Hand-over after the customer visit

The customer builds garden machines for a large manufacturer, which sells them under its own name and reopens the price every year. They need a robotic lawn mower for private lawns of up to 2,700 m². It works alone inside a buried boundary wire and charges itself at a dock. Volume is 20,000 a year. The ex-works cost must stay under 290 euros, tools included over three years.

What they ask for:
- 24 V system, 37 W average draw, 2.3 hours of mowing per charge.
- Slopes of 30%, also with wet grass.
- Cutting height from 20 to 60 mm, set without tools.
- At most 700 x 600 x 300 mm and 12.5 kg. One person carries it with one hand.
- It stays outdoors from spring to autumn, in full sun, and is hosed down. Electrical parts are protected to IPX5, except the charging contacts.
- EN 50636-2-107 applies. The blades stand still within 2 s of someone lifting the mower or pressing stop. A push of 30 N anywhere on the stop control must be enough.
- It notices a collision from any side.
- The owner can find and control it by phone when away from home.
- A dealer changes a worn battery with one screwdriver.

The dock exists and stays. It has two sprung fingers, each 5 mm thick, which close inward on contact faces 25 mm apart. They touch 150 mm above the ground and 40 mm behind the mower's foremost point. The dock supplies 25.2 V at 3.4 A.

The manufacturer changes the look of its range every few seasons. A new look must not mean repeating the water test.

Processes and suppliers are open.

The designer's answer:

**What the lawn asks of wheels and battery**

At 12.5 kg the mower weighs 123 N. On 30% the slope takes 35 N and rolling in grass about 12 N. On wheels of 108 mm radius that is 47 x 0.108 / 2 = 2.5 Nm each. I buy 36 mm brushless gearmotors of 100:1, rated at 4 Nm.

At 32 rpm the mower drives 0.36 m/s. With a 220 mm cut that sweeps 285 m² an hour. A 4.0 Ah pack of 21.6 V nominal would hold 86 Wh, which is 2.3 h at 37 W with nothing left for ageing. I take 6.0 Ah in cells of the same size. They hold 130 Wh, and 130 / 37 = 3.5 h. Charging takes at least 6.0 / 3.4 = 1.8 h. A full day therefore sweeps at most about 4,500 m², or 1.7 times the lawn, overlaps included.

Two driven rear wheels steer by their difference in speed, and two casters follow. Four driven wheels would grip better, but two more gearmotors don't fit the price.

**A dry chassis under a loose shell**

A single body would be lighter. Each new look would then change the sealed housing, and collisions would need a separate bumper with its own switches. I split the machine instead. A sealed tub and lid hold the electrical parts except the charging contacts, and a shell of nine panels floats above on four spring posts. The shell can change without the seal being touched. The charging contacts sit on the chassis, so the float doesn't move them away from the dock's fingers.

**Where the blades can go**

Three blades swing freely under a 190 mm disc, with their tips at 110 mm radius. A rigid bar would pass each stone's blow to the shaft, while a loose blade folds back. At 2,500 rpm the tips run at 29 m/s. The 57 mm motor drives the disc directly, with 0.14 Nm rated and 0.2 Nm peak.

The casters limit the cut. Each sweeps 73 mm around its swivel, which lies 195 mm from the spindle. That leaves 7 mm to the 115 mm radius of the blade guard.

**Setting the height by hand**

A motor for the height would cost money in every mower, so a knob does it. A 96-tooth gear on the knob drives a 16-tooth pinion on a screw of 8 mm lead. The 40 mm of travel takes 40 / 8 x 16 / 96 = 5/6 of a turn, in steps of 5 mm.

The motor cup slides on two 8 mm rods. The screw lifts 56 mm away from the spindle and the guides are 33 mm long, so the 15 N load presses on them with about 25 N at each end. At a friction of 0.2 the lift needs 25 N. That is 0.19 Nm at the knob before thread losses, and perhaps 0.4 Nm with them.

So steep a thread doesn't hold itself. The 15 N load turns back with 0.11 Nm at the gear. A 6 mm ball drops into holes at 36 mm radius. With about 4 N behind it, it holds 0.15 Nm before friction helps.

**Lifting, bumping and stopping**

A handle on the chassis would leave the shell in place, and the lift would go unnoticed. The handle is therefore the ribbed hem of the tail panel, so a lift by it passes through the posts. Their feet rise 5 mm, and sensors inside the lid see the magnets move. Three pegs under the shell stand in rings with 6 mm of play each way. Magnets in them show a hit and its direction. The drive wheels push with 2 x 4 / 0.108 = 74 N. I estimate 35 N to shift the shell fully, so it moves before the wheels stall. On wet grass they may slip first, so the sensors must respond well before the full 6 mm.

The design comes to 11 kg, or about 110 N. If the handle took all of it with the mower level, the rear posts would carry 110 x 462 / 330 = 154 N, or 77 N each. I expect the snap sockets to release at about 85 N.

A jerk could open them and drop the mower. Two slack polyester straps therefore run from the tail's rear screws, which hold in the shell carrier, to the tub's rear flange. Of their 10 mm of slack the posts' lift takes 5. If straps and plastics give 3 mm, the fall through the rest peaks at 2 x 110 x (5 + 3) / 3 = 590 N, so each strap is bought for 1,000 N.

The stop button and the removable key act through two separate channels. One feeds the motor relays, the other wakes the drivers. A relay that drops puts the cutter motor on three resistors, so braking needs no supply.

**Keeping water out**

The lid presses a 4 mm foam cord 1.2 mm into its groove, a squeeze of 30%. The battery hatch has its own cord. O-rings seal the motor mounts, the knob shaft and the cutter motor. Lip seals close the wheel shafts, and a rubber bellows closes the gap round the moving cup. A membrane vent evens out the pressure. The caster swivels stand outside the seal.

**Wheels and casters**

The gearbox bearings carry the wheel 32.5 mm outside the mounting face. With the full 110 N on one wheel, the 12 mm shaft sees 110 x 32.5 / 170 = 21 MPa. A side push of 50 N at the ground adds 50 x 108 / 170 = 32 MPa. Together they put (110 x 19.5 + 50 x 108) / 104 = 73 MPa on the weakest section, the root of the 10 mm hexagon. Doubled for the notch, that is well under the 250 MPa or so that C45 bears in rotating bending. The supplier must confirm the bearings' load.

At the 7 Nm peak, a 10 mm hexagon would press on the plastic wheel with about 30 MPa. A sintered steel hub, 15 mm across flats, brings this down to about 13 MPa over the same 14 mm.

One bent 8 mm stainless rod is both stem and axle of a caster, which saves a welded fork. With the whole weight on the middle of one caster, the top of its leg sees 110 x 45 / 50 = 100 MPa, about half the yield strength of 304. With the weight on the tread's outer edge it is 110 x 65 / 50 = 143 MPa, still below yield.

**Plastics, tools and price**

At 20,000 a year, moulds pay for themselves. The shell's panels and the lid are ASA, which stands sunlight unpainted. The tub is PP-GF30, cheaper than PA6-GF30, with 4 mm walls and ribs to make up the stiffness. PA6-GF30 goes mainly where loads are concentrated: shell carrier, motor mounts, cup, disc and casters. Gears, post feet, studs and sockets are acetal, because they slide or snap.

Most panels come from open-and-shut moulds, with draft and lugs arranged for that. Elsewhere slides form grooves, cross holes, the hub caps' hooks, the tub's motor pads and the knob's knurl.

**Leads, assembly and service**

The main board lies over the rear axle. All leads in the lid gather on one keypad board. A single folded ribbon joins it to the main board and is long enough to lay the lid beside the tub. The cutter's lead has a loop for the 40 mm travel. Power plugs differ in size, so none fits a wrong socket. The 4G and GPS module sits high in the lid, under plastic only.

Guide rods and gearmotors go into the tub first, then the cutting unit, battery clamp and main board. The lid is built separately and lowered over two guide pins with cup and knob at their highest. Wheels follow, then the shell snaps on, and its straps are screwed on and the battery goes in from below. Its hatch is 142 mm long against the battery's 114, which leaves room to reach the plug.

**Check against the brief**

- Size: met, 625 x 500 x 264 mm, also with the shell's float.
- Mass: met, 11 kg.
- Cutting height: met, 20 to 60 mm by hand.
- Dock: met, contact faces 25.2 mm apart, with 7 mm of room beside each for the fingers. The flat faces reach from 145 to 158 mm above the ground and from 36 to 54 mm behind the nose.
- New look: met for the shell, which comes off without opening the seal, once the straps' two lower screws are out. The console is part of the lid, so a new shape there would mean a new water test. Each new look must therefore leave that shape alone, which the customer has yet to accept; the glued-on stripes can change with the shell.
- Battery change: met, four screws and one plug.
- Running time: met at 37 W, also once the pack ages, but the average of 37 W is to be tested. The cutter alone delivers 37 W at rated torque, so the average holds only on grass that is cut often. The 6.0 Ah pack has a reserve for ageing and the way home: with a fifth of its capacity gone, 0.8 x 6.0 x 21.6 - 37 x 2.3 = 19 Wh are left.
- Lawn of 2,700 m²: to be tested, as roaming overlaps.
- Slope: torque met, 2.5 of 4 Nm. Grip on wet grass is to be tested: even with all the weight on the drive wheels it takes a friction of 47 / 118 = 0.4. Their true share must be worked out first.
- Blade stop: to be tested, estimated at 1.5 s.
- Stop push: to be tested, estimated at 10 N in the middle and 23 N at the rear edge of the flat top, 9.5 mm from the hinge. The outer 2 mm of the bevel behind it would need more than 30 N. So would the button's two arms, which run over the hinge. A shield glued to the lid keeps hands off arms and bevel. Its lip ends 8.4 mm from the hinge, where 23 x 9.5 / 8.4 = 26 N are enough. The test must include a thumb that leans on the lip, which stands 2.3 mm above the button.
- One-hand carrying: to be tested, as the sockets have only about 8 N in hand. A start at 0.1 g uses that up, so the snap must become firmer before release. If a jerk opens them, handle and straps must hold the mower. The straps' screws and bosses have yet to be worked out for the 590 N.
- IPX5, EN 50636-2-107, finding the boundary wire and the dock, collision sensing and phone reception: to be tested.
- Full sun: heat not shown. The pack charges only up to 45 °C, so the temperature in the sealed tub must be worked out.
- Cost: not costed. Parts, assembly and tools over 60,000 mowers must be priced before release. The hand-set height, two driven wheels, PP-GF30 tub and bent caster rods serve it.

Another weak spot remains. With the cut set low, stumps that pass under the skirt, 51 mm above the ground, reach the blade guard without moving the shell. The controller therefore also takes a jolt or a jump in wheel current as a hit, which is to be tested.

The guard's comb misses what such a stump asks of it, and a single tooth may break there. Each tooth must bear the blow of 11 kg at 0.36 m/s, or 0.7 J, as well as the wheels' peak push of 2 x 7 / 0.108 = 130 N. At the tip of an 8 mm tooth that push puts about 190 MPa on its root of 5.9 x 2.35 mm, over twice what PP-GF30 bears. The tooth itself takes up less than 0.01 J before it breaks, so a thicker one is not enough. Teeth, slots and the give of guard and cup have to be worked out together and tried on a stump.

**Not yet fit for release**

The model that follows still lacks the stronger comb and the firmer snap, which hold up its release.

design.py (build123d, millimetres) builds the pieces and their assembly, and ends with product, the parts list, where each made piece names the folder of its shop programs. Its other words: bodies: what moves as one, the first standing still; joins: how the copies of a body hold; joints: a tree, each at 0 in the pose drawn; holds_by: the pair that keeps a setting, or hand, or load; loose: taken away before the rest moves; stops: copies that meet at the end of a range; couples: gears, screws, belts and cables; followers: pushed along until they touch; rolls: how it runs on the floor; springs: their two ends; cables: drawn only; order: each copy with the way it comes from, and how far; show: about six seconds of the product at work; along: threaded on before the wire is fixed; flexes: a piece that bends as the hinge; yearly: how many are made in a year; spec: the ratings, loads, sizes and flows of such a product; drives: what moves each axis; unit: two parts of one bought reducer or screw. Part 1 of 4:

FILE: design.py
import functools
import math
from bisect import bisect
from itertools import accumulate

from build123d import *


# ---------------------------------------------------------------- the shell's skin
# A character line has keys (station, x, y, z) on the right half. Stations run round from the nose (0) to the tail.
# STEP stands between two fair stretches of a line. Each line comes with the length over which its crease is blended.
STEP = None
SKIN_WALL, SEAM_GAP, LOFT_RUN = 3.0, 0.4, 5
AT_BUMPER_SEAM, AT_COVER_END, AT_RED_END, AT_HOOD_TIP, AT_DECK_SEAM, AT_TAIL = 310, 350, 380, 760, 810, 880
STATIONS = [*range(0, 200, 20), *range(200, 320, 10), *range(320, 550, 5), *range(550, 620, 10), *range(620, 700, 20), *range(700, AT_TAIL + 1, 10)]
# The seam between bumper and side panel rakes back by 3 at the hem, so that both moulds shut off on a slope
SKIRT_LINES = {
    "hem": (0, [(0, 0, 451, 51), (80, 80, 444, 51), (160, 159, 425, 51), (215, 211, 402, 51), (255, 238, 370, 51), (310, 247, 312, 51), (380, 250, 215, 51), (450, 250, 110, 51), (530, 249, 48, 51), STEP,
                (580, 248, 20, 57), (640, 245, -10, 83), (700, 239, -50, 121), (760, 231, -82, 146), (810, 225, -99, 158)]),
    "belt": (4, [(0, 0, 450, 84), (80, 80, 443, 84), (160, 158, 424, 84), (215, 210, 401, 85), (255, 237, 369, 87), (310, 246, 315, 90), (380, 248, 228, 94), (440, 248, 145, 99), STEP,
                 (470, 246, 117, 116), (500, 243, 103, 150), (530, 239, 88, 178), (580, 235, 53, 208), (640, 232, -2, 224), (700, 229, -56, 214), (760, 225, -91, 189), (810, 222, -105, 166)]),
    "belt root": (4, [(0, 0, 449, 94), (80, 80, 442, 94), (160, 157, 423, 94), (215, 209, 400, 95), (255, 236, 368, 96), (310, 242, 315, 97), (380, 239, 234, 102), (440, 234, 158, 107), STEP,
                      (470, 231, 131, 122), (500, 228, 116, 153), (530, 230, 95, 179), (580, 229, 56, 212), (640, 223, -2, 229), (700, 218, -59, 220), (760, 210, -96, 196), (810, 205, -113, 172)]),
    "pad rim": (4, [(0, 0, 448, 104), (80, 80, 441, 105), (160, 156, 422, 107), (215, 208, 399, 110), (250, 232, 372, 114), STEP, (280, 237, 343, 128), (310, 235, 320, 152), STEP,
                    (340, 235, 280, 158), (380, 233, 235, 162), (440, 229, 176, 167), (500, 225, 124, 172), STEP, (530, 226, 99, 181), (580, 223, 58, 215), (640, 215, -2, 233), (700, 207, -61, 225), (760, 196, -98, 205), (810, 188, -120, 175)]),
    "pad root": (4, [(0, 0, 444, 111), (80, 79, 437, 112), (160, 154, 418, 114), (215, 205, 396, 117), (250, 227, 372, 121), STEP, (280, 231, 346, 135), (310, 231, 322, 158), STEP,
                     (340, 231, 280, 165), (380, 229, 235, 169), (440, 225, 176, 174), (500, 221, 124, 179), STEP, (530, 222, 101, 184), (580, 217, 60, 218), (640, 206, -2, 237), (700, 195, -62, 230), (760, 180, -99, 214), (810, 170, -127, 179)]),
    "shoulder": (3, [(0, 0, 437, 158), (80, 78, 430, 158), (160, 152, 411, 159), (215, 201, 390, 160), (255, 223, 363, 162), (310, 229, 322, 165), (380, 227, 235, 175), (440, 223, 176, 180), (500, 219, 124, 185), STEP,
                     (530, 219, 101, 187), (580, 211, 61, 220), (640, 197, -2, 241), (700, 182, -63, 237), (760, 164, -100, 223), (810, 152, -134, 182)]),
}
HOOD_LINES = {
    "hood seam": (0, [(0, 0, 435, 162), (80, 77, 428, 162), (160, 150, 409, 163), (215, 198, 388, 164), (255, 220, 362, 166), (310, 226, 322, 169), (380, 224, 235, 179), (440, 220, 176, 184), (500, 216, 124, 189), (520, 215, 108, 190), STEP,
                      (530, 215, 101, 193), (580, 205, 62, 222), (640, 188, -2, 244), (700, 168, -63, 243), (750, 149, -97, 235), STEP, (770, 144, -109, 225), (810, 134, -141, 184)]),
    "lip": (6, [(0, 0, 434, 179), (80, 76, 427, 179), (160, 149, 408, 180), (215, 196, 386, 181), (255, 218, 361, 182), (310, 224, 321, 184), (380, 222, 235, 191), (440, 218, 176, 195), (500, 213, 126, 199), STEP,
                (530, 207, 104, 204), (580, 181, 72, 235), (640, 156, 4, 249), (700, 143, -62, 247), (750, 134, -101, 236), STEP, (770, 131, -115, 223), (810, 122, -144, 185)]),
    "crown": (0, [(0, 0, 408, 212), (80, 70, 402, 212), (160, 137, 385, 213), (215, 177, 365, 215), (255, 197, 344, 217), (310, 203, 309, 221), (380, 202, 228, 227), (440, 197, 172, 230), (500, 190, 122, 231),
                  (530, 185, 102, 233), (580, 165, 66, 247), (640, 145, 2, 252), (700, 131, -62, 249), (750, 121, -104, 236), STEP, (770, 118, -119, 222), (810, 108, -147, 187)]),
    "hood top": (5, [(0, 0, 366, 232), (80, 62, 360, 232), (160, 117, 345, 233), (215, 148, 327, 235), (255, 164, 306, 238), (310, 170, 282, 241), (380, 169, 222, 247), (440, 165, 170, 251), (500, 160, 120, 253),
                     (530, 157, 98, 254), (580, 147, 60, 255), (640, 133, 0, 255), (700, 118, -64, 252), (750, 108, -107, 236), STEP, (770, 104, -122, 221), (810, 94, -150, 188)]),
}
TOP_LINES = {
    "top seam": (0, [(0, 0, 357, 235), (80, 60, 352, 235), (160, 111, 337, 236), (215, 140, 319, 238), (255, 154, 300, 241), (310, 159, 276, 244), (380, 158, 246, 247), (420, 155, 196, 251), STEP,
                     (450, 145, 170, 254), (500, 139, 120, 255), (580, 130, 58, 256), (640, 118, 0, 256), (700, 102, -66, 253), (740, 92, -100, 242), (760, 86, -115, 229), (790, 76, -139, 206), (810, 70, -153, 191), STEP, (811, 69, -153.3, 191), (840, 40, -156.6, 192), (880, 0, -158, 193)]),
    "rail edge": (3, [(0, 0, 350, 241), (80, 57, 345, 241), (160, 106, 331, 242), (215, 134, 314, 244), (255, 148, 296, 247), (310, 153, 272, 250), (380, 147, 226, 253), (420, 143, 190, 256), STEP,
                      (450, 133, 166, 261), (500, 129, 118, 262), (580, 119, 56, 263), (640, 107, 0, 263), (700, 94, -60, 261), (760, 82, -98, 258), (790, 64, -117, 253), (820, 42, -123, 251), (880, 0, -124, 251)]),
    "cover seam": (0, [(0, 0, 340, 244), (80, 54, 335, 244), (160, 100, 322, 245), (215, 126, 306, 247), (255, 139, 289, 250), (310, 144, 266, 252), (380, 130, 200, 257), (420, 127, 172, 260), STEP,
                       (450, 124, 150, 262), (500, 120, 108, 263), STEP, (550, 103, 68, 264), (640, 97, 0, 264), (700, 86, -58, 262), (760, 76, -94, 260), (790, 60, -111, 255), (820, 40, -117, 253), (880, 0, -118, 253)]),
    "ridge": (4, [(0, 0, 276, 257), (80, 36, 274, 257), (160, 70, 269, 257), (215, 92, 262, 257), (255, 105, 250, 257), (310, 111, 230, 258), (380, 114, 181, 260), (420, 114, 160, 261), STEP,
                  (450, 113, 142, 262), (500, 111, 106, 263), STEP, (550, 92, 66, 264), (640, 87, 0, 264), (700, 78, -56, 262), (760, 69, -89, 259), (790, 55, -104, 255), (820, 38, -110, 253), (880, 0, -111, 253)]),
    "opening": (0, [(0, 0, 268, 238), (80, 33, 266, 238), (160, 63, 261, 238), (215, 82, 254, 239), (255, 92, 242, 240), (310, 95, 218, 242), (380, 94, 165, 245), (420, 94, 148, 246), STEP,
                    (450, 93, 134, 247), (500, 91, 108, 248), STEP, (550, 75, 66, 249), (640, 71, 0, 249), (700, 65, -52, 248), (760, 59, -82, 247), (790, 49, -94, 245), (820, 35, -98, 244), (880, 0, -100, 244)]),
}
# The scoop in the hood's flank: (station, how far up the flank its edge lies, its depth)
SCOOP = [(0, 0.1, 0), (310, 0.1, 0), (330, 0.12, 1), (372, 0.6, 4), (400, 0.68, 4), (460, 0.74, 2), (520, 0.76, 0), (AT_TAIL, 0.5, 0)]
SCOOP_BEVEL = 14
TAIL_END = 190
TAIL_STATIONS = [*range(0, 75, 15), *range(75, 100, 5), *range(100, TAIL_END + 1, 9)]
TAIL_LINES = {
    "hem": (0, [(0, 0, -174, 68), (40, 40, -173, 68), (80, 82, -171, 68), STEP, (100, 96, -164, 68), (130, 128, -158, 68), (160, 147, -145, 68), (TAIL_END, 151, -122, 70)]),
    "knee": (6, [(0, 0, -174, 88), (40, 40, -173, 88), (80, 82, -171, 88), STEP, (100, 96, -164, 88), (130, 128, -158, 88), (160, 148, -145, 88), (TAIL_END, 152, -122, 88)]),
    "waist": (8, [(0, 0, -162, 126), (40, 40, -161, 126), (80, 86, -158, 126), STEP, (100, 100, -155, 126), (130, 130, -150, 126), (160, 149, -139, 126), (TAIL_END, 153, -120, 126)]),
    "bulge": (6, [(0, 0, -173, 146), (40, 40, -172, 146), (80, 82, -169, 146), (100, 102, -166, 146), (130, 130, -160, 147), (160, 151, -144, 152), (TAIL_END, 157, -116, 152)]),
    "brow": (6, [(0, 0, -167, 160), (40, 40, -166, 160), (80, 80, -163, 160), (100, 100, -160, 160), (130, 128, -154, 161), (160, 149, -140, 165), (TAIL_END, 157, -113, 164)]),
    "top": (0, [(0, 0, -158, 192), (40, 40, -157, 191), (80, 76, -153, 189), (100, 98, -150, 187), (130, 126, -144, 184), (160, 147, -134, 181), (TAIL_END, 156, -111, 178)]),
}


def fair(keys, closed_at=None):
    """The smooth line through the keys, mirrored to negative stations, as a function of the station."""
    flip = lambda k, about=0: k and (2 * about - k[0], -k[1], *k[2:])
    beyond = [flip(k, closed_at) for k in keys[-2::-1]] if keys[-1][0] == closed_at else []
    keys = [flip(k) for k in keys[:0:-1]] + keys + beyond
    at, points, slopes = [], [], []
    for end, start in zip([i for i, k in enumerate(keys) if not k] + [len(keys)], [0] + [i + 1 for i, k in enumerate(keys) if not k]):
        t, p = [k[0] for k in keys[start:end]], [Vector(k[1:]) for k in keys[start:end]]
        h = [b - a for a, b in zip(t, t[1:])]
        d = [(b - a) / step for a, b, step in zip(p, p[1:], h)]
        m = d + d[-1:]
        for _ in range(14):
            m[0], m[-1] = (d[0] * 3 - m[1]) / 2, (d[-1] * 3 - m[-2]) / 2
            for i in range(1, len(h)):
                m[i] = ((d[i - 1] * 3 - m[i - 1]) * h[i] + (d[i] * 3 - m[i + 1]) * h[i - 1]) / (2 * (h[i - 1] + h[i]))
        at, points, slopes = at + t, points + p, slopes + m

    @functools.cache
    def point(station):
        i = min(max(bisect(at, abs(station)) - 1, 0), len(at) - 2)
        h = at[i + 1] - at[i]
        u = (abs(station) - at[i]) / h
        p = points[i] * ((1 + 2 * u) * (1 - u) ** 2) + slopes[i] * (h * u * (1 - u) ** 2) + points[i + 1] * (u * u * (3 - 2 * u)) + slopes[i + 1] * (h * u * u * (u - 1))
        return Vector(p.X * math.copysign(1, station), p.Y, p.Z)
    return point


def eased(table, station, column):
    """A table's value at a station, averaged over its neighbours so that it has no kinks."""
    def straight(t):
        i = min(max(bisect([row[0] for row in table], t) - 1, 0), len(table) - 2)
        a, b = table[i], table[i + 1]
        return a[column] + (b[column] - a[column]) * (t - a[0]) / (b[0] - a[0])
    return sum(straight(abs(station) + k) for k in range(-6, 7)) / 13


@functools.cache
def skin(tail=False):
    """All character lines from the hem upward: {name: (blend, line)}. The hood's crown is split along the scoop."""
    if tail:
        return {name: (blend, fair(keys)) for name, (blend, keys) in TAIL_LINES.items()}
    lines = {name: (blend, fair(keys, AT_TAIL)) for name, (blend, keys) in {**SKIRT_LINES, **HOOD_LINES, **TOP_LINES}.items()}
    low, crown, high = (lines[name][1] for name in ("lip", "crown", "hood top"))

    def flank(t, k):
        a, m, b = low(t), crown(t), high(t)
        top = eased(SCOOP, t, 1)
        foot = min(eased(SCOOP, abs(t) - SCOOP_BEVEL, 1), top + 0.02)
        foot, top = 0.9 * foot + 0.02, 0.9 * top + 0.12
        arc = lambda u, v: a * ((1 - u) * (1 - v)) + m * (u * (1 - v) + v * (1 - u)) + b * (u * v)
        inward = (b - a).cross(crown(t + 1) - crown(t - 1)).normalized() * -eased(SCOOP, t, 2)
        return [arc(0, foot) + inward * 0.5, arc(foot, foot) + inward, arc(top, top), arc(top, 1)][k]
    split = {name: (blend, functools.partial(flank, k=k)) for k, (name, blend) in enumerate([("lower flank", 40), ("scoop root", 3), ("scoop edge", 3), ("upper flank", 40)])}
    return {key: value for name, line in lines.items() for key, value in (split if name == "crown" else {name: line}).items()}


@functools.cache
def cage(station, first, last, gaps=(0, 0), tail=False, wall=SKIN_WALL):
    """The corners of the skin's section between two lines: outside, inside, and the blend of each."""
    names = list(skin(tail))
    blends, lines = zip(*[skin(tail)[name] for name in names[names.index(first):names.index(last) + 1]])
    outer = [line(station) for line in lines]
    along = [(line(station + 4) - line(station - 4)) * (1 if tail else -1) for line in lines]
    normals = [[along[j].cross(outer[i + 1] - outer[i]).normalized() for i in (j - 1, j) if 0 <= i < len(outer) - 1] for j in range(len(outer))]
    inner = [p - (n[0] + n[-1]) * (wall / (1 + n[0].dot(n[-1]))) for p, n in zip(outer, normals)]
    for end, beside, gap in ((0, 1, gaps[0]), (-1, -2, gaps[1])):
        shift = (outer[beside] - outer[end]).normalized() * gap
        outer[end], inner[end] = outer[end] + shift, inner[end] + shift * (6 if tail else 1)
    return outer, inner, [0, *blends[1:-1], 0]


def strips(corners, guide, blends):
    """A section as (corner number, control points): straights, and an arc at each blended corner."""
    out, start = [], corners[0]
    room = [0.9 / math.hypot(0.9 * (b - a).length, p + q) for a, b, p, q in zip(guide, guide[1:], blends, blends[1:])]
    for j in range(1, len(corners)):
        before = corners[j] + (corners[j - 1] - corners[j]) * (blends[j] * room[j - 1])
        out.append((j, [start, before]))
        start = before
        if blends[j]:
            start = corners[j] + (corners[j + 1] - corners[j]) * (blends[j] * room[j])
            out.append((j, [before, corners[j], start]))
    return out


def edge(points):
    return Edge.make_bezier(*points) if len(points) == 3 else Edge.make_line(*points)


def panel(*spans, gaps=(0, 0), ends=(0, 0), rake=0, tail=False):
    """A piece of the skin with its wall. Each span (from station, to station, lowest line, highest line) is lofted through its sections.
    rake drafts the steps between spans."""
    names, faces, open_ends = list(skin(tail)), [], []
    first, last = min((s[2] for s in spans), key=names.index), max((s[3] for s in spans), key=names.index)
    marks = sorted({side * t for t in (TAIL_STATIONS if tail else STATIONS) for side in (1, -1)} | {2 * AT_TAIL - t for t in STATIONS})
    for span in spans:
        low, high = (names.index(name) - names.index(first) for name in span[2:])
        sections, stations = [], [t for t in marks if span[0] <= t <= span[1]]
        for t in stations:
            t += ends[0] * (t == spans[0][0]) - ends[1] * (t == spans[-1][1])
            outer, inner, blends = cage(t if t <= AT_TAIL else t - 2 * AT_TAIL, first, last, gaps, tail)
            if rake and t in [s[1] for s in spans[:-1]]:
                inner = cage(t + math.copysign(rake, t), first, last, gaps, tail)[1]
            sections.append([[p for j, p in strips(side, outer, blends) if low < j <= high] for side in (outer, inner)])
        wires = [Wire([*map(edge, out), edge([out[-1][-1], inn[-1][-1]]), *(edge(p[::-1]) for p in inn[::-1]), edge([inn[0][0], out[0][0]])]) for out, inn in sections]
        cuts = [0, *(k for k, t in enumerate(stations) if 1 < k < len(wires) - 2 and min(abs(t), 2 * AT_TAIL - t) in (TAIL_STATIONS if tail else STATIONS)[::LOFT_RUN]), len(wires) - 1]
        faces += [face for a, b in zip(cuts, cuts[1:]) for face in Shell.make_loft(wires[a:b + 1]).faces()]
        open_ends += [pair for section in (sections[0], sections[-1]) for pair in zip(*section)]
    shared = lambda p: sum((p[0] - q[0]).length + (p[-1] - q[-1]).length < 1e-6 for q, _ in open_ends) > 1
    faces += [Face.make_surface_from_curves(edge(out), edge(inn)) for out, inn in open_ends if not shared(out)]
    return Solid(Shell(faces)).fix()


def on_skin(station, line, along=0, tail=False):
    """The middle of the wall and the outward normal, so far up the section from a character line."""
    names = list(skin(tail))
    first, last = ("hem", "top") if tail else ("top seam", "opening") if line in TOP_LINES else ("hem", "top seam")
    outer, inner, blends = cage(station, first, last, tail=tail)
    trace = lambda side: [p[0] * (1 - u) ** 2 + (p[1] if len(p) == 3 else (p[0] + p[1]) / 2) * (2 * u * (1 - u)) + p[-1] * u * u for _, p in strips(side, outer, blends) for u in (k / 16 for k in range(16))]
    out, inn = trace(outer), trace(inner)
    run = [0, *accumulate((b - a).length for a, b in zip(out, out[1:]))]
    corner = outer[names.index(line) - names.index(first)]
    goal = run[min(range(len(out)), key=lambda k: (out[k] - corner).length)] + along
    k = min(max(bisect(run, goal) - 1, 0), len(out) - 2)
    point, up = out[k] + (out[k + 1] - out[k]) * ((goal - run[k]) / (run[k + 1] - run[k])), out[k + 1] - out[k]
    round_about = skin(tail)[line][1](station + 4) - skin(tail)[line][1](station - 4)
    normal = up.cross(round_about).normalized() * (-1 if tail else 1)
    return point - normal * (SKIN_WALL / 2), normal


def between(lower, upper, x, z, tail=False):
    """The y of the nose or tail at x and z, on the flat between two character lines."""
    lines, station = [skin(tail)[name][1] for name in (lower, upper)], abs(x)
    for _ in range(8):
        a, b = (line(station) for line in lines)
        point = a + (b - a) * ((z - a.Z) / (b.Z - a.Z))
        station += abs(x) - point.X
    return point.Y


# ---------------------------------------------------------------- sizes
WALL, CHASSIS_WALL, WHEEL_WALL, DRAFT = 3.0, 4.0, 3.6, 1.0
CORNER, CHASSIS_CORNER, ROOT = WALL / 2, CHASSIS_WALL / 2, 0.9  # radii of inside corners between walls, and at the roots of ribs and bosses
GATE_ROOM = 0.6  # a flat or relief keeps a gate's vestige off the piece beside it
BIG_SCREW, BIG_PILOT, BIG_CLEAR, BIG_BOSS = 4.2, 3.3, 4.6, 8.4  # thread-forming screws
SMALL_SCREW, SMALL_PILOT, SMALL_CLEAR, SMALL_BOSS = 2.9, 2.3, 3.2, 6.4
# Shell. Its screws
SKIRT_SCREWS = {"Bumper": (110, 190, 280), "Side": (350, 410, 470)}
LUG_DROP, LUG_WIDE, LUG_THICK, LUG_REACH = 0.2, 11, 4.4, 21
SKIRT_WEBS, WEB_FOOT = (185, 235), 80  # y of the webs inside each side panel, and where they end
TIE_X, TIE_Y, TIE_Z, TIE_GAP, TIE_WEB, TIE_EDGE = 235.5, 318, 92, 15, 2.2, 229  # a bolt ties bumper and side panel together at each seam
CARRIER_Z, CARRIER_TOP, BOSS_LONG = 215, 218, 14
CARRIER_PLAN = [(58, -135), (86, -108), (150, -88), (190, -72), (190, -54), (148, -44), (150, 40), (164, 70), (178, 160), (175, 300), (152, 351), (50, 380)]
CARRIER_HOLE = [(46, -97), (65, -55), (68, 50), (94, 96), (95, 220), (84, 252), (42, 268)]
CARRIER_RIBS = [(-4, 67.5, 148), (42, 69, 149.8), (104, 95.2, 168), (230, 93, 175.3)]  # y, and x of each end
SHELL_BOSSES = {"Hood": [(200, "hood top", -8), (430, "hood top", -4), (560, "hood top", 0), (720, "hood top", 0)], "Frame": [(470, "ridge", -5), (620, "ridge", -5), (745, "ridge", -6)],
                "Trim": [(130, "rail edge", 3), (365, "cover seam", 5)], "Cover": [(70, "ridge", -14), (290, "ridge", -14)], "Tab": [(45, "hood top", -3)], "Side": [(700, "shoulder", 0)]}
# The tail's hem is the handle, so that the mower is always lifted through its posts. Cheeks lead the load up to a shelf under the carrier
TAIL_SCREW_X, TAIL_SCREW_YS, SHELF_Z, SHELF_FRONT, SHELF_WALL, CHEEK_APART, CHEEK_WALL = 50, (-126, -104), 184, -98, 3.4, 16, 2.6
GRIP_ZS, GRIP_HALF, GRIP_FRONT, GRIP_RIBS, GRIP_WALL = (71, 87), 75, -152, (0, 14, 28, 72), 2.2
CHEEK_EDGE, TAIL_BEAM = [(GRIP_FRONT, GRIP_ZS[1]), (-122, 152), (-115, 172), (SHELF_FRONT - 1, 174)], [(74, -60), (76, 42)]
# Two slack straps hold the mower if a jerk opens the posts' sockets: width and thickness, y of the long leg, and z of the loop and of the tub's bosses
STRAP, STRAP_LEG, STRAP_LOOP, STRAP_FOOT = (10, 1.2), -120, 120, 124
STRAP_SCREWS = [(side * TAIL_SCREW_X, -113) for side in (1, -1)]
TAB_PLAN, TAB_CORNER = [(70, 330), (69, 381), (0, 395, 260)], 17
SLOT_PATH = [(76, 159), (73, 146), (67, 132), (58, 122), (44, 118), (22, 117), (0, 117)]  # x, z of the charging slot's edge
SLOT_BEVEL, SLOT_TOP = 7, 151.5
NOSE_GROOVES = [((86, 143), (212, 148)), ((78, 126), (205, 131))]  # x, z of each end
TAIL_GROOVES = [((-73, z), (73, z)) for z in (92, 99, 106)]
LABEL_HALF, LABEL_FOOT, LABEL_CORNER, LABEL_DEEP = 81, 167, 14, 0.4  # the field for the warning label on the tail
PAD_SEAM_END, COVER_BEVEL, COVER_BEVEL_END = 300, 12, 320  # the station where the nose pad's seam ends; how far inside its seam the cover's bevel runs, and to which station
POSTS = [(side * x, y) for x, y in ((78, 300), (120, -30)) for side in (1, -1)]
BUMP, LIFT, BUMP_PEGS, PEG_D, PEG_FOOT, GUSSET_Z = 6, 5, [(0, 300), (120, 20), (-120, 20)], 12, 171, 190
STUD_NECK, STUD_BALL, STUD_HIGH, STUD_FLATS, STUD_COLLAR, SOCKET_BORE, SOCKET_THROAT, SOCKET_WALL, SOCKET_SCREW = 7.5, 11, 14, 11, 2, 21, 9.4, 2.6, 17.5
POST_SPRING_Z, POST_SPRING, POST_SPRING_D, POST_WIRE, POST_PITCH = 195, 26, 13.4, 2.2, 3.2
SPIGOT, SPIGOT_LONG, SPIGOT_THREAD, FIRST_CREST, CRESTS = 9.08, 6.8, 10.6, 2.6, 3  # the interrupted thread that a post spring's open end is screwed onto
TOWER_TOP, TOWER_BORE, TOWER_SCREW, SLIDER_FOOT, SLIDER_STEM, SLIDER_FLATS, LIFT_SPRING_D, LIFT_WIRE = 186, 21.6, 16.5, 21, 13, 11, 19, 1.0
MAGNET, MAGNET_GRIP, DRAIN_SLIT = (8, 3), 7.9, 2.4
# Chassis: only its seam, mounts and console show
TUB_PLAN, TUB_CORNER = [(127, -108), (150, -85), (150, 62), (108, 110), (108, 335), (68, 378)], 16
TUB_BOTTOM, DECK, SPLIT, LID_TOP = 70, 100, 142, 168
FLOOR, DECK_TOP, CEILING = TUB_BOTTOM + CHASSIS_WALL, DECK + CHASSIS_WALL, LID_TOP - CHASSIS_WALL
STEP_FOOT, STEP_HEAD = 64, 82
FLANGE, CORD, CORD_OUT = 7, 4, 2.4
LID_SCREWS = [(side * x, y) for x, y in ((100, -120), (162, -56), (162, 52), (120, 150), (120, 250), (97, 364)) for side in (1, -1)]
NOSE_SCREWS = [(side * 40, 391) for side in (1, -1)]
PILOTS, PILOT_D, PILOT_HIGH, FUNNEL = [(side * 121, 200) for side in (1, -1)], 8, 24, 1.2  # two pins guide the lid down before rods, journal and gear meet it
SWITCH_AT, VENT_AT, VENT_D, GROMMET_Y, GROMMET_Z, GROMMET_HOLE, GROMMET_SQUEEZE = (-108, -62), (108, -62), 12, 377.6, 124, 9, 1
BATTERY, BATTERY_Y, BATTERY_PLUG_Y, BATTERY_PLUG_Z, CLAMP_X, CLAMP_FOOT = (70, 114, 40), -8, -75, 84, 46, 87
HATCH, HATCH_Y, HATCH_CORD, HATCH_GROOVE, HATCH_SCREW_X, HATCH_EARS = (71, 142), -21.5, 3, 2, 47, (-62, 22)
SWITCH_PANEL, COMBS, HARNESS_Z, CHARGE_X, CHARGE_APART = 2, (150, 250), 130, 92, 3.6
OVER, LID_LEAD, FRONT_LEAD_X, FRONT_CLIPS, REAR_CLIP_X = 160, 3, 92, (150, 225), 72  # leads cross the boards at OVER; those of the lid lie in clips under its ceiling
PAD, PAD_CORNER = (60, 24, 3), 2
BOARD = 1.6
MAIN_BOARD, MAIN_AT, MAIN_HOLES = (170, 130), (0, -17, 130), [(side * x, y) for x, y in ((50, -58), (78, -10), (50, 58)) for side in (1, -1)]
FRONT_BOARD, FRONT_AT, FRONT_HOLES = (184, 40), (0, 300, 159), [(-22, 13), (22, 13), (-85, -13), (85, -13)]
REAR_BOARD, REAR_AT, REAR_HOLES = (28, 62), (120, -5, 159), [(-9, 0), (9, 0)]
KEY_BOARD, KEY_BOARD_AT, KEY_HOLES = (92, 90), (0, 8, 242.4), [(x, y) for x in (-41, 41) for y in (-30, 36)]
RADIO, RADIO_AT, RADIO_EAR = (56, 28, 8), (0, 74, 232), 34
# Console
CONSOLE_PLAN = [(44, -84), (54, -40), (57, 60), (82, 104), (83, 212), (73, 240), (36, 254)]
CONSOLE_TOP, CONSOLE_SLOPE = 254, [(60, 254), (125, 251), (262, 234)]
WELL_Z, DRAIN, WELL_FLOOR, WELL_MOUTH = 223, 8, [(24, 134), (52, 162), (57, 214), (42, 237)], [(34, 88), (70, 146), (73, 222), (52, 246)]
STRIPE_PLAN, STRIPE, STRIPE_FOOT = [(38.5, 6), (45, 6), (45, 66), (56, 94), (82, 125), (95, 125), (95, 158), (79, 158), (50, 110), (38.5, 74)], 1.3, 232
FILM, FILM_CORNER, FILM_Y, LAMPS, START_KEY, START_WINDOW = (72, 44, 0.2), 3, 30, [(x, 44) for x in (-24, -8, 8, 24)], (0, 24), 20
KEY, KEY_Y, KEY_Z = (71, 37, 7), -13, 249
KEY_MAGNETS, KEEPER = [(0, -12.5), (-20, -12.5)], (8, 1)  # one closes the two reed switches, the other holds the key on its keeper
STOP_Z, STOP_STEP, STOP_PIVOT, STOP_SWING = 236, -42, (-85, 243), 8
STOP_HALF, STOP_FRONT, STOP_REAR, STOP_TOP, STOP_SPRINGS = 35, -45, -80, 257, [(-23, -71), (23, -71)]
STOP_ARM_X, STOP_LUG_X, STOP_EYE, STOP_HEM, STOP_HEEL = 26.5, 21.4, 4, 237, (-84.5, 231)  # the hinge lies behind the button, so that a press anywhere on it stops the mower
STOP_SWITCHES, SWITCH_HEAD, SWITCH_RAISE, SWITCH_TRAVEL, SWITCH_DEEP, SWITCH_TAB, STOP_PIN = [(10.5, -69), (-10.5, -69)], 1.5, 3.5, 1.5, 23, 2.5, 10
CONTACT_X, CONTACT_Y, CONTACT_Z, CONTACT_TOP, CONTACT_T, CONTACT_LONG, TERMINAL_LONG = 12, 406, 143, 158, 0.6, 18, 12
# Drive wheels
AXLE_Z, TREAD_R, LUG_HIGH, LUGS, SPOKES, SPOKE_TURN, TYRE_TURNS = 108, 103, 5, 34, 5, 29, (2, -9)
WHEEL_X, WHEEL_WIDE, RIM_R, LIP_R, BOSS_D = 191.5, 31, 97, 92, 60
MOUNT_X, MOUNT_PLATE, MOUNT_NOSE, MOUNT_SCREWS = 159, 3.5, 12, [(u, v) for u in (-33, 33) for v in (-25, 17)]
GEARBOX_D, GEARBOX_LONG, MOTOR_LONG, GEARBOX_PCD, GEAR_RATIO, SHAFT_D, SHAFT_AF = 36, 46, 54, 30, 100, 12, 10
HUB_IN, HUB_OUT, CAP_D, CAP_HOOK = 172, 190, 34, 14.4
HUB_FLANGE, HUB_FLANGE_D, HUB_FLATS, WHEEL_WASHER = 4, 22, 15, (20, 1.5)  # a steel hub takes the nut's load and the shaft's torque
CAP_DEEP = WHEEL_X + WHEEL_WIDE / 2 - 1 - HUB_OUT
# Casters
CASTER_X, CASTER_Y, CASTER_R, CASTER_HALF, CASTER_CROWN, CASTER_SCREW_R = 159, 290, 48, 24, 5, 26
TRAIL, ROD_D, ROD_BEND, ROD_LEG, ROD_BRIDGE, ROD_TIP, ROD_TOP = 25, 8, 12, 38, 106, 20, 155
SWIVEL_Y, SWIVEL_LOW, SWIVEL_HIGH, BUSH_D, BUSH_LONG, BEARING_X = CASTER_Y + TRAIL, 123, 149, 10, 9, 10
WASHER, CROSS_PIN, CROSS_PIN_LONG, SEAT_RIBS, SEAT_GRIP = 1.6, 2, 16, 12, 21.9
STEM_PIN_Z, AXLE_PIN_X = SWIVEL_LOW - 1 - WASHER - CROSS_PIN / 2, BEARING_X + 7 + WASHER + CROSS_PIN / 2
# Cutting unit, drawn at its highest
CUTTER_Y, CUT_HEIGHT, TRAVEL, CUT_R = 202, 60, 40, 110
BLADE_R, BLADE_WIDE, BLADE_HEEL, BLADE_T, BLADE_HOLE = 85, 18, 10.5, 0.6, 6.3
BLADE_TIP = round(math.sqrt(CUT_R ** 2 - BLADE_WIDE ** 2 / 4) - BLADE_R, 1)
DISC_Z, DISC_R, HUB_Z, HUB_D, HUB_HIGH, HUB_PCD, HUB_PILOT, HUB_PILOT_LONG, SPINDLE_D = 61.2, 95, 68, 36, 8, 26, 14, 2.5, 8
CUP_Z, CUP_R, CUP_TOP, GUARD_R, GUARD_SCREW_R, CUTTER_D, CUTTER_LONG, CUTTER_PCD = 79, 40, 185, 115, 33.4, 57, 56, 40
SPINDLE_KEY, KEY_SEAT, KEYWAY, INSERT_HOLE, INSERT_LONG, INSERT_FLANGE = (2, 8), 1.2, 1.0, 5.6, 8.2, (7.9, 1.1)  # parallel key DIN 6885 and flanged heat-set inserts
GUARD_HEM, COMB_SLOT, COMB_HIGH, COMB_PITCH, COMB_SLOTS = CUT_HEIGHT - 3, 7, 8, 6, 21  # the guard ends 3 below the blades; grass stands up through the comb at its front
DECK_HOLE, GUARD_THICK, CUTTER_RING, BEAD_R, BEAD_Z = 86, 4.4, (48, 1.5), 37.8, 76.9
FOLD_R, FLANGE_R, FLANGE_THICK, FLANGE_SQUEEZE, RING_THICK, RING_SCREW_R = 63, 69, 2, 0.4, 4, 73.5
GUIDE_X, GUIDE_Y, GUIDE_D, GUIDE_BORE, GUIDE_LONG, EAR_Z = 50, -40, 8, 8.3, 90, 152
MODULE, GEAR_TEETH, PINION_TEETH, GEAR_Z, GEAR_WIDE, LEAD = 1, 96, 16, 196, 8, 8
SCREW_Y, SCREW_FOOT, JOURNAL, END_PLAY = CUTTER_Y - MODULE * (GEAR_TEETH + PINION_TEETH) / 2, 109, 5, 0.8  # the cutting unit's weight keeps the screw on its foot
KNOB_TURN, OVERRUN = TRAVEL / LEAD * 360 * PINION_TEETH / GEAR_TEETH, 0.5  # the cup's stops lie one tooth's travel beyond the end detents
KNOB_D, KNOB_TOP, KNOB_SEAT, KNOB_SHAFT, KNOB_FLUTES, DETENTS, DETENT_R, DETENT_HOLE, BALL_D = 60, 258, 228, 15, 48, 9, 36, 4.4, 6
KNURL_ROWS, KNURL_PITCH, KNURL_FOOT, KNURL_DEEP, KNOB_INLAY = 7, 3, 227, 0.9, 48
BALL_Z = GEAR_Z + GEAR_WIDE + math.sqrt(BALL_D ** 2 - DETENT_HOLE ** 2) / 2
# Keyed plugs on the boards: (reference, kind, ways, x, y, turn). Plugs of one size have one pinning, so none does harm in another socket
PLUG_KINDS = {"Plug": ("JST XH header with keyed plug, 3 A", 2.5, 5.8, 10), "Power plug": ("JST VH shrouded header with locking plug, 10 A", 3.96, 9.7, 16.5),
              "Ribbon plug": ("IDC box header with keyed socket and strain relief, 1 A", 1.27, 9, 13)}  # name, pitch, depth, height
POWER_PIN, POWER_PEG, POWER_PEG_AT = 1.7, 1.45, (-1.5, 3.4)  # the holes of a JST VH header; its peg is placed from pin 1
MAIN_PLUGS = {"battery": ("J1", "Power plug", 4, -8, -57, 0), "charge": ("J2", "Power plug", 2, 66, -57, 0), "switch": ("J3", "Power plug", 3, -68, -57, 0),
              "left": ("J4", "Plug", 8, -76, -30, -90), "right": ("J5", "Plug", 8, 76, -30, 90), "cutter": ("J6", "Power plug", 8, -26, 57, 180), "lid": ("J7", "Ribbon plug", 34, 14, 30, 0)}
KEYPAD_PLUGS = {"main": ("J1", "Ribbon plug", 34, 6, 0, 0), "stop": ("J2", "Plug", 5, 22, -39, 0), "radio": ("J3", "Plug", 4, -22, 24, 0), "front": ("J4", "Plug", 10, 22, 24, 0),
                "right": ("J5", "Plug", 6, 40, 3, 90), "left": ("J6", "Plug", 6, -40, 3, 90)}
FRONT_PLUG, REAR_PLUG = ("J1", "Plug", 10, 0, -13, 0), ("J1", "Plug", 6, 0, 0, 90)

SIDES = (1, -1)
BOTTOM = (Align.CENTER, Align.CENTER, Align.MIN)
CUT = Mode.SUBTRACT


# ---------------------------------------------------------------- features
def both(half):
    """A symmetric outline from its right half, rear to front."""
    return half + [(-x, *rest) for x, *rest in half[::-1] if x]


def oblong(wide, long, x=0, y=0):
    return [(x + u * wide / 2, y + v * long / 2) for u, v in ((1, -1), (1, 1), (-1, 1), (-1, -1))]


def ring_of(radius, count, start=0, x=0, y=0):
    return [(x + radius * math.cos(a), y + radius * math.sin(a)) for a in (math.radians(start + 360 * k / count) for k in range(count))]


def outline(corners, radius, z=0, inset=0):
    """An anticlockwise outline at height z, drawn in by inset, with round corners; a corner may name a radius of its own."""
    points, radii, arcs = [Vector(*corner[:2], z) for corner in corners], [(*corner, radius)[2] for corner in corners], []
    for a, b, c, own in zip(points[-1:] + points, points, points[1:] + points[:1], radii):
        u, v = (b - a).normalized(), (c - b).normalized()
        n, m, hand = Vector(-u.Y, u.X), Vector(-v.Y, v.X), math.copysign(1, u.cross(v).Z)
        r = max(own - hand * inset, 0.5) * hand if radius else 0
        centre = b + (n + m) * ((inset + r) / (1 + n.dot(m)))
        arcs.append((centre - n * r, centre - (n + m).normalized() * r, centre - m * r))
    edges = [Edge.make_line(a[2], b[0]) for a, b in zip(arcs, arcs[1:] + arcs[:1])]
    return Wire([e for arc, line in zip(arcs, edges) for e in ([Edge.make_three_point_arc(*arc), line] if radius else [line])])


def drafted(corners, radius, *levels):
    """A solid on an outline, through levels (z, inset)."""
    if len({inset for _, inset in levels}) == 1:
        return Solid.extrude(Face(outline(corners, radius, *levels[0])), (0, 0, levels[-1][0] - levels[0][0]))
    return Solid.make_loft([outline(corners, radius, z, inset) for z, inset in levels], ruled=True)


def across(profile, x0, x1):
    """A side profile (y, z) drawn along x."""
    return Solid.extrude(Face(Wire.make_polygon([(x0, y, z) for y, z in profile])), (x1 - x0, 0, 0))


def turned(profile, at=(0, 0)):
    """A profile (r, z) revolved about a vertical axis; (r, z, None) is the middle of an arc, and (r, z, radius) a round corner."""
    points, edges = [Vector(p[0], 0, p[1]) for p in profile], []
    for k, p in enumerate(profile):
        a, b = points[k - 1], points[k]
        if None in p:
            edges.append(Edge.make_three_point_arc(a, b, points[(k + 1) % len(points)]))
        elif None not in profile[k - 1]:
            edges.append(Edge.make_line(a, b))
    section = Face(Wire(edges))
    for point, radius in ((point, p[2]) for point, p in zip(points, profile) if p[2:] and p[2]):
        section = section.fillet_2d(radius, section.vertices().sort_by_distance(point)[:1])
    return Pos(*at) * Solid.revolve(section, 360, Axis.Z)


def roots(solid, z, way):
    """The edges along which walls, ribs and bosses rise (way 1) or hang (way -1) from the level z."""
    floors = [face for face in solid.faces().filter_by(Plane.XY) if abs(face.center().Z - z) < 0.01 and face.normal_at().Z * way > 0]
    walls = {line for face in solid.faces() if (face.center().Z - z) * way > 0.1 for line in face.edges()}
    return ShapeList(line for face in floors for line in face.edges() if line in walls)


def peg(d, root, tip, at=(0, 0), draft=DRAFT, radius=0):
    """A round boss or core that is d across at its tip, whose edge may have a radius, and widens toward its root."""
    return turned([(0, root), (d / 2 + abs(tip - root) * math.tan(math.radians(draft)), root), (d / 2, tip, radius), (0, tip)], at)


def rod(d, z0, z1, at=(0, 0)):
    return Pos(*at, min(z0, z1)) * Solid.make_cylinder(d / 2, abs(z1 - z0))


def seat(d, mouth, floor, at=(0, 0), lead=0.5):
    """A bore with a lead-in at its mouth."""
    way = math.copysign(lead, floor - mouth)
    return turned([(0, mouth - way), (d / 2 + lead, mouth - way), (d / 2 + lead, mouth), (d / 2, mouth + way), (d / 2, floor), (0, floor)], at)


def pilot(d, mouth, floor, at=(0, 0)):
    """A cored hole for a thread-forming screw, with a lead-in and 0.6 degrees of draft."""
    way, r = math.copysign(0.4, floor - mouth), d / 2 + 0.06
    return turned([(0, mouth - way), (r + 0.4, mouth - way), (r + 0.4, mouth), (r, mouth + way), (r - abs(floor - mouth) * 0.0105, floor), (0, floor)], at)


def bush_bore(low, high, at):
    """Seats for two flanged bushes, and the cored bore between them."""
    return [seat(BUSH_D, low, low + BUSH_LONG + 0.5, at), seat(BUSH_D, high, high - BUSH_LONG - 0.5, at), peg(BUSH_D - 1, high - BUSH_LONG, low + BUSH_LONG, at)]


def tube(outer, inner, z0, z1):
    return turned([(inner / 2, z0), (outer / 2, z0), (outer / 2, z1), (inner / 2, z1)])


def brick(x0, x1, y0, y1, z0, z1):
    return Solid.make_box(abs(x1 - x0), abs(y1 - y0), abs(z1 - z0), Plane((min(x0, x1), min(y0, y1), min(z0, z1))))


def rib(a, b, root, tip, thick=1.8):
    """A drafted rib between two points of the plan."""
    way, grow = Vector(*b) - Vector(*a), abs(tip - root) * 0.012
    taper = lambda wide, long: across([(-wide / 2 - grow, root), (wide / 2 + grow, root), (wide / 2, tip), (-wide / 2, tip)], -long / 2 - 2, long / 2 + 2)
    return Plane(Vector(*a) + way / 2, x_dir=way) * (taper(thick, way.length) & Rot(0, 0, 90) * taper(way.length, thick))


def flatted(d, flats, z0, z1):
    """A round with two flats."""
    return rod(d, z0, z1) & brick(-d, d, -flats / 2, flats / 2, z0, z1)


def hexagon(flats, z0, z1, draft=0, radius=0):
    return drafted(ring_of(flats / math.sqrt(3), 6), radius, (z0, 0), (z1, (z1 - z0) * math.tan(math.radians(draft))))


def teeth(count, z0, z1, backlash=0.12):
    """A spur gear with involute flanks of 20 degrees."""
    pitch = MODULE * count / 2
    base, root = pitch * math.cos(math.radians(20)), pitch - 1.25 * MODULE
    involute = lambda r: math.tan(math.acos(min(base / r, 1))) - math.acos(min(base / r, 1))
    half = lambda r: (math.pi * MODULE / 2 - backlash) / (2 * pitch) + involute(pitch) - involute(r)
    spot = lambda k, r, hand: Vector(r * math.cos(2 * math.pi * k / count + hand * half(r)), r * math.sin(2 * math.pi * k / count + hand * half(r)), z0)
    radii, edges = (max(base, root), pitch, pitch + MODULE), []
    for k in range(count):
        edges += [Edge.make_three_point_arc(*(spot(k, r, hand) for r in radii)) for hand in SIDES]
        edges += [Edge.make_line(spot(k, radii[2], -1), spot(k, radii[2], 1)), Edge.make_line(spot(k, root, 1), spot(k + 1, root, -1))]
        edges += [Edge.make_line(spot(k, root, hand), spot(k, base, hand)) for hand in SIDES if base > root]
    return Solid.extrude(Face(Wire.combine(edges)[0]), (0, 0, z1 - z0))


def tooth_points(count, z, way):
    """Wedges that point the ends of the teeth at z, so that a gear slides into mesh."""
    half = lambda r: r * math.tan(math.pi / count) - 0.1
    radii = (MODULE * (count / 2 - 1.45), MODULE * (count / 2 + 1.5))
    wedge = Solid.make_loft([Wire.make_polygon([(r, -half(r), z), (r, half(r), z), (r, 0, z + way * 1.2 * half(r))]) for r in radii], ruled=True)
    return [Rot(0, 0, 360 * (k + 0.5) / count) * wedge for k in range(count)]

# ---------------------------------------------------------------- shell
@functools.cache
def boss_spots(piece, sides=SIDES):
    """Where a panel's bosses meet it: (middle of the wall, normal, height of the boss's foot)."""
    spots = [on_skin(side * t, line, along) for t, line, along in SHELL_BOSSES[piece] for side in sides]
    return [(p, n, round(p.Z - BOSS_LONG) if p.Z - BOSS_LONG > CARRIER_TOP + 4 else CARRIER_TOP) for p, n in spots]


def skirt_wall(station, depth):
    """The corners of the skirt's section from the hem up, between its outer (depth 0) and inner face (1)."""
    outer, inner, _ = cage(station, "hem", "hood seam")
    return [a + (b - a) * depth for a, b in zip(outer, inner)]


def at_height(corners, z):
    k = min(max(bisect([p.Z for p in corners], z), 1), len(corners) - 1)
    return corners[k - 1] + (corners[k] - corners[k - 1]) * ((z - corners[k - 1].Z) / (corners[k].Z - corners[k - 1].Z))


@functools.cache
def skirt_spots(piece, sides=SIDES):
    """The hood's bosses for the lugs of a skirt panel."""
    return [(*on_skin(side * t, "lip", LUG_REACH), round(skirt_wall(t - 7, 1)[-1].Z - LUG_DROP, 1)) for t in SKIRT_SCREWS[piece] for side in sides]


def add_bosses(spots):
    """Screw bosses that hang from a panel, their tops buried in its wall."""
    under = lambda solid, point, normal: solid.split(Plane(point, z_dir=normal), Keep.BOTTOM)
    add([under(peg(BIG_BOSS - 0.6, p.Z + 12, foot, (p.X, p.Y), 0.55), p, n) for p, n, foot in spots])
    add([pilot(BIG_PILOT, foot, max(p.Z - (0.5 + 1.6 * math.hypot(n.X, n.Y)) / n.Z, foot + 10.6), (p.X, p.Y)) for p, n, foot in spots], mode=CUT)


def add_lugs(piece, sides):
    """Lugs on a skirt panel, under the hood's bosses. The wall is relieved above each, so that the cavity can leave."""
    for station, (point, _, top) in zip([side * t for t in SKIRT_SCREWS[piece] for side in sides], skirt_spots(piece, sides)):
        inward = Vector(*tuple(point - skirt_wall(station, 0)[-1])[:2]).normalized()
        tips = lambda half, z: [Vector(point.X, point.Y, z) + inward * half + Vector(-inward.Y, inward.X) * (hand * half) for hand in SIDES]
        root = lambda wall, z: (p := at_height(wall, top)) + inward * (at_height(wall, min(z, top)) - p).dot(inward) + (0, 0, z - top)
        lug = lambda z, half: [*(root(skirt_wall(station + shift, 0.55), z) for shift in (-half, half)), *tips(half, z)]
        relief = lambda z, half, depth: [*(Vector(p.X, p.Y, z) for p in (skirt_wall(station + half * k / 2, depth)[-1] for k in range(-2, 3))), *tips(half + 1, z)]
        add(Solid.make_loft([Wire.make_polygon(lug(*level)) for level in ((top - LUG_THICK, LUG_WIDE / 2 - 0.6), (top + 0.3, LUG_WIDE / 2 + 0.4))], ruled=True))
        add([Solid.make_loft([Wire.make_polygon(relief(*level)) for level in ((top, 7, 0.3), (top + 5, 7.3, 0.25))], ruled=True), rod(BIG_CLEAR, top - LUG_THICK - 1, top + 1, (point.X, point.Y))], mode=CUT)


def mid_wall(y):
    """The corners of the right skirt's section at y, in the middle of its wall."""
    def corner(k):
        station = 420
        for _ in range(8):
            point = skirt_wall(round(station, 2), 0.5)[k]
            station += 0.8 * (point.Y - y)
        return point
    return [corner(k) for k in range(len(SKIRT_LINES) + 1)]


def skirt_web(y):
    """A tapered web inside the right side panel."""
    wall = mid_wall(y)
    corners = [at_height(wall, WEB_FOOT), *wall[1:-1], wall[-1] - (0, 0, 1.2), Vector(wall[-1].X + 1.5, y, wall[2].Z + 12), Vector(wall[1].X - 7, y, WEB_FOOT)]
    return Solid.make_loft([Wire.make_polygon([(p.X, y + side * (0.55 + (p.Z - WEB_FOOT) / 105), p.Z) for p in corners]) for side in SIDES], ruled=True)


def tie_web(way, side=1):
    """The web that takes the tie bolt, ahead of the seam (way 1) or behind it."""
    y, foot = TIE_Y + way * (TIE_GAP + TIE_WEB) / 2, TIE_Z - 7
    wall = mid_wall(y)
    top = wall[4] + (wall[5] - wall[4]) * ((wall[4].X - TIE_EDGE) / (wall[4].X - wall[5].X))
    corners = [at_height(wall, foot), *wall[1:5], top, Vector(TIE_EDGE + 1, y, foot)]
    return Solid.make_loft([Wire.make_polygon([(side * p.X, y + face * (TIE_WEB / 2 + (p.Z - TIE_Z) / 110), p.Z) for p in corners]) for face in SIDES], ruled=True)


def tie_frame(side, y):
    """Z runs rearward along a tie bolt from y."""
    return Location((side * TIE_X, y, TIE_Z), (90, 0, 0))


def tie_pin(way, side=1):
    """The side core for the bolt's hole in a web; it leaves across the seam."""
    return tie_frame(side, TIE_Y + way * TIE_GAP) * rod(4.3, 0, way * 100)


def groove(start, end, high, deep, lower, upper, tail=False):
    """A blade that sinks a groove into the nose, where its ends fade, or into the tail, where they are round. It runs out along y."""
    way, sections, reach = -1 if tail else 1, [], high / 2 / abs(end[0] - start[0])
    tip = [(reach * (1 - math.cos(a)), 1, math.sin(a)) for a in map(math.radians, (20, 45, 70, 90))] if tail else [(0, -0.4, 0.5), (0.02, 0.7, 0.9)]
    for u, depth, size in [*tip, *((k / 12, 1, 1) for k in range(1, 12)), *((1 - u, *rest) for u, *rest in tip[::-1])]:
        x, z = (a + (b - a) * u for a, b in zip(start, end))
        face = lambda dz: between(lower, upper, x, z + dz, tail)
        h = high * size / 2
        sections.append(Wire.make_polygon([(x, face(-h) - way * deep * depth, z - h * 0.6), (x, face(h) - way * deep * depth, z + h * 0.6), (x, face(h) + way * 1.5, z + h), (x, way * 500, z + h), (x, way * 500, z - h), (x, face(-h) + way * 1.5, z - h)]))
    return Solid.make_loft(sections, ruled=True)


def pad_seam():
    """The seam round the nose pad: a notch in the ledge at its root, open upward."""
    sections = []
    for station in range(-PAD_SEAM_END, PAD_SEAM_END + 1, 10):
        wall, normal = on_skin(station, "pad root", -3)
        point, out, fade = wall + normal * (SKIN_WALL / 2), Vector(normal.X, normal.Y).normalized(), abs(station) == PAD_SEAM_END
        sections.append(Wire.make_polygon([point + out * (reach + 1.2 * fade) + (0, 0, rise) for reach, rise in ((1.5, -0.3), (-0.9, 0), (-1, 3.5), (1.5, 3.5))]))
    return Solid.make_loft(sections, ruled=True)


def nose_grooves():
    return [groove((side * a[0], a[1]), (side * b[0], b[1]), 2.8, 0.9, "pad root", "shoulder") for a, b in NOSE_GROOVES for side in SIDES]


@functools.cache
def plain_bumper():
    path = [Vector(x, 0, z) for x, z in SLOT_PATH + [(-x, z) for x, z in SLOT_PATH[-2::-1]]]
    edge_line, sections = Edge.make_spline(path), []
    for k in range(33):
        point, way = edge_line @ (k / 32), edge_line % (k / 32)
        inward = Vector(way.Z, 0, -way.X)
        spot = lambda reach, back: (p := point + inward * reach) + Vector(0, between("pad root", "shoulder", p.X, p.Z) - back, 0)
        sections.append(Wire.make_polygon([spot(-1, 0.7), spot(SLOT_BEVEL, 7), spot(SLOT_BEVEL - 0.8, 10), spot(-2, 2.3)]))
    top = [path[0] + Vector(3, 0, 15), path[-1] + Vector(-3, 0, 15)]
    slot = Face(Wire([edge_line, Edge.make_line(path[-1], top[1]), Edge.make_line(top[1], top[0]), Edge.make_line(top[0], path[0])]))
    with BuildPart() as bumper:
        add(panel((-AT_BUMPER_SEAM, AT_BUMPER_SEAM, "hem", "hood seam"), ends=(SEAM_GAP, SEAM_GAP)))
        add(Solid.extrude(Pos(0, 400) * slot, (0, 60, 0)), mode=CUT)
        add(Solid.make_loft(sections[1:-1], ruled=True))
        add(drafted(oblong(2 * SLOT_PATH[0][0] + 3, 60, 0, 430), 0, (SLOT_TOP, 0), (SLOT_TOP + 15, -2)), mode=CUT)
        add(pad_seam(), mode=CUT)
        add_lugs("Bumper", SIDES)
        add([tie_web(1, side) for side in SIDES])
        fillet(bumper.edges(Select.NEW).filter_by(lambda line: abs((line % 0.5).Y) < 0.5), TIE_WEB / 4)
    return bumper.part


def make_bumper():
    with BuildPart() as bumper:
        add(plain_bumper())
        add(nose_grooves() + [tie_pin(1, side) for side in SIDES], mode=CUT)
    return bumper.part


@functools.cache
def plain_side():
    with BuildPart() as side:
        add(panel((AT_BUMPER_SEAM, AT_HOOD_TIP, "hem", "hood seam"), (AT_HOOD_TIP, AT_DECK_SEAM, "hem", "top seam")))
        add_lugs("Side", (1,))
        add([skirt_web(y) for y in SKIRT_WEBS] + [tie_web(-1)])
        add_bosses(boss_spots("Side", (1,)))
    return side.part


@functools.cache
def make_right_side():
    with BuildPart() as side:
        add(plain_side())
        add(tie_pin(-1), mode=CUT)
    return side.part


def make_left_side():
    with BuildPart() as side:
        add(make_right_side().mirror(Plane.YZ))
    return side.part


def tab_outline(inset):
    return drafted(both(TAB_PLAN), TAB_CORNER, (205, inset + 0.4), (250, inset - 0.6))


def make_hood():
    with BuildPart() as hood:
        add(panel((-AT_HOOD_TIP, AT_HOOD_TIP, "hood seam", "top seam"), gaps=(0.6, SEAM_GAP), ends=(SEAM_GAP, SEAM_GAP)))
        add(tab_outline(0), mode=CUT)
        add_bosses(boss_spots("Hood") + skirt_spots("Bumper") + skirt_spots("Side"))
    return hood.part


def make_nose_tab():
    with BuildPart() as tab:
        add(panel((-120, 120, "hood seam", "top seam"), gaps=(0.6, SEAM_GAP)))
        add(tab_outline(SEAM_GAP), mode=Mode.INTERSECT)
        add_bosses(boss_spots("Tab"))
    return tab.part


def make_top_frame():
    with BuildPart() as frame:
        add(panel((AT_RED_END, 2 * AT_TAIL - AT_RED_END, "top seam", "opening"), gaps=(0.3, 0)))
        add_bosses(boss_spots("Frame"))
    return frame.part


def make_red_trim():
    with BuildPart() as trim:
        add(panel((-AT_RED_END, -AT_COVER_END, "top seam", "opening"), (-AT_COVER_END, AT_COVER_END, "top seam", "cover seam"), (AT_COVER_END, AT_RED_END, "top seam", "opening"), ends=(SEAM_GAP, SEAM_GAP), rake=0.4))
        add_bosses(boss_spots("Trim"))
    return trim.part


def cover_bevel():
    """The cover falls from its seam to the foot of a bevel, which fades out at the rear."""
    sections = []
    for station in range(-COVER_BEVEL_END, COVER_BEVEL_END + 1, 10):
        deep = min(0.8, (COVER_BEVEL_END - abs(station)) / 25 - 0.2)
        spots = [(on_skin(station, "cover seam", COVER_BEVEL + along), lift) for along, lift in ((-9, 0.4), (0, -deep), (2.5, 0.4), (0, 2))]
        sections.append(Wire.make_polygon([wall + normal * (SKIN_WALL / 2 + lift) for (wall, normal), lift in spots]))
    return Solid.make_loft(sections, ruled=True)


def make_red_cover():
    with BuildPart() as cover:
        add(panel((-AT_COVER_END, AT_COVER_END, "cover seam", "opening"), gaps=(0.5, 0), ends=(0.7, 0.7)))
        add(cover_bevel(), mode=CUT)
        add_bosses(boss_spots("Cover"))
    return cover.part


def label_field():
    corner = [(LABEL_HALF - LABEL_CORNER * (1 - math.sin(a)), LABEL_FOOT + LABEL_CORNER * (1 - math.cos(a))) for a in map(math.radians, range(0, 91, 15))]
    half, sections = [(x, LABEL_FOOT) for x in range(0, LABEL_HALF - LABEL_CORNER, 14)] + corner, []
    for x, foot in [(-x, z) for x, z in half[:0:-1]] + half:
        top = skin(True)["top"][1](x).Z - 2
        spot = lambda z, deep, grow: (x, between("brow", "top", x, z, True) + deep, z + grow)
        sections.append(Wire.make_polygon([spot(foot, LABEL_DEEP, 0), spot(top, LABEL_DEEP, 0), spot(top, -2, 0.6), spot(foot, -2, -0.6)]))
    return Solid.make_loft(sections, ruled=True)


TAIL_SCREWS, TAIL_ROOT, FIN_TAPER, FIN_ROOT = [(side * TAIL_SCREW_X, y) for y in TAIL_SCREW_YS for side in SIDES], -160, 0.0185, 0.6


def fin(corners, normal, thick):
    """A plate inside the tail, on these corners of its middle plane; it thins toward the front."""
    return Solid.make_loft([Wire.make_polygon([Vector(p) + Vector(normal) * (side * (thick - (p[1] - TAIL_ROOT) * FIN_TAPER) / 2) for p in corners]) for side in SIDES], ruled=True)


def shelf_face(y, side):
    return SHELF_Z + side * ((SHELF_WALL - (y - TAIL_ROOT) * FIN_TAPER) / 2 + 0.02)


def tail_shelf(z, lower, upper, half, front, thick):
    root = [(x, between(lower, upper, x, z, True) + SKIN_WALL / 2, z) for x in (half * k / 3 for k in range(-3, 4))]
    return fin([*root, (half - 1, front, z), (1 - half, front, z)], (0, 0, 1), thick)


def tail_cheek(x, edge_corners, thick):
    """An upright rib from the handle's lower shelf, along the middle of the wall, and back down its free edge."""
    top = edge_corners[-1][1]
    wall = [on_skin(abs(x), line, along, True)[0] for line in list(TAIL_LINES)[1:-1] for along in (-6, 0, 6)]
    ends = [(between(*lines, x, z, True) + SKIN_WALL / 2, z) for lines, z in ((("hem", "knee"), GRIP_ZS[0]), (("brow", "top") if top > GRIP_ZS[1] else ("hem", "knee"), top))]
    profile = [ends[0], *((p.Y, p.Z) for p in wall if p.Z < top - 2), ends[1], *edge_corners[::-1], (edge_corners[0][0], GRIP_ZS[0])]
    return fin([(x, y, z) for y, z in profile], (1, 0, 0), thick)


def tail_pins():
    return [rod(BIG_CLEAR, 0, SHELF_Z + WALL, at) for at in TAIL_SCREWS]


@functools.cache
def plain_tail():
    cheek = [(y - 0.5, z) for y, z in CHEEK_EDGE] + [(SHELF_FRONT - 1, SHELF_Z)]
    with BuildPart() as handle:
        add([tail_shelf(z, "hem", "knee", GRIP_HALF, GRIP_FRONT, GRIP_WALL) for z in GRIP_ZS] + [tail_shelf(SHELF_Z, "brow", "top", TAIL_SCREW_X + CHEEK_APART / 2 + 3, SHELF_FRONT, SHELF_WALL)])
        add([tail_cheek(x, cheek[:1], 1.6) for x in sorted({side * x for x in GRIP_RIBS for side in SIDES})])
        add([tail_cheek(side * TAIL_SCREW_X + hand * CHEEK_APART / 2, cheek, CHEEK_WALL) for side in SIDES for hand in SIDES])
    with BuildPart() as tail:
        add(panel((-TAIL_END, TAIL_END, "hem", "top"), gaps=(0.2, 0.2), tail=True))
        add([groove(a, b, 4.4, 1.0, "knee", "waist", True) for a, b in TAIL_GROOVES] + [label_field()], mode=CUT)
        add(handle.part)
        fillet(tail.edges(Select.NEW), FIN_ROOT)
    return tail.part


def make_tail_panel():
    with BuildPart() as tail:
        add(plain_tail())
        add(tail_pins(), mode=CUT)
    return tail.part


def carrier_screws():
    """(x, y, height of the boss's foot); a cone on the carrier rises to each high boss."""
    return [(p.X, p.Y, foot) for piece in SHELL_BOSSES for p, _, foot in boss_spots(piece)]


SOCKET_SCREWS = [(x, y + side * SOCKET_SCREW) for x, y in POSTS for side in SIDES]
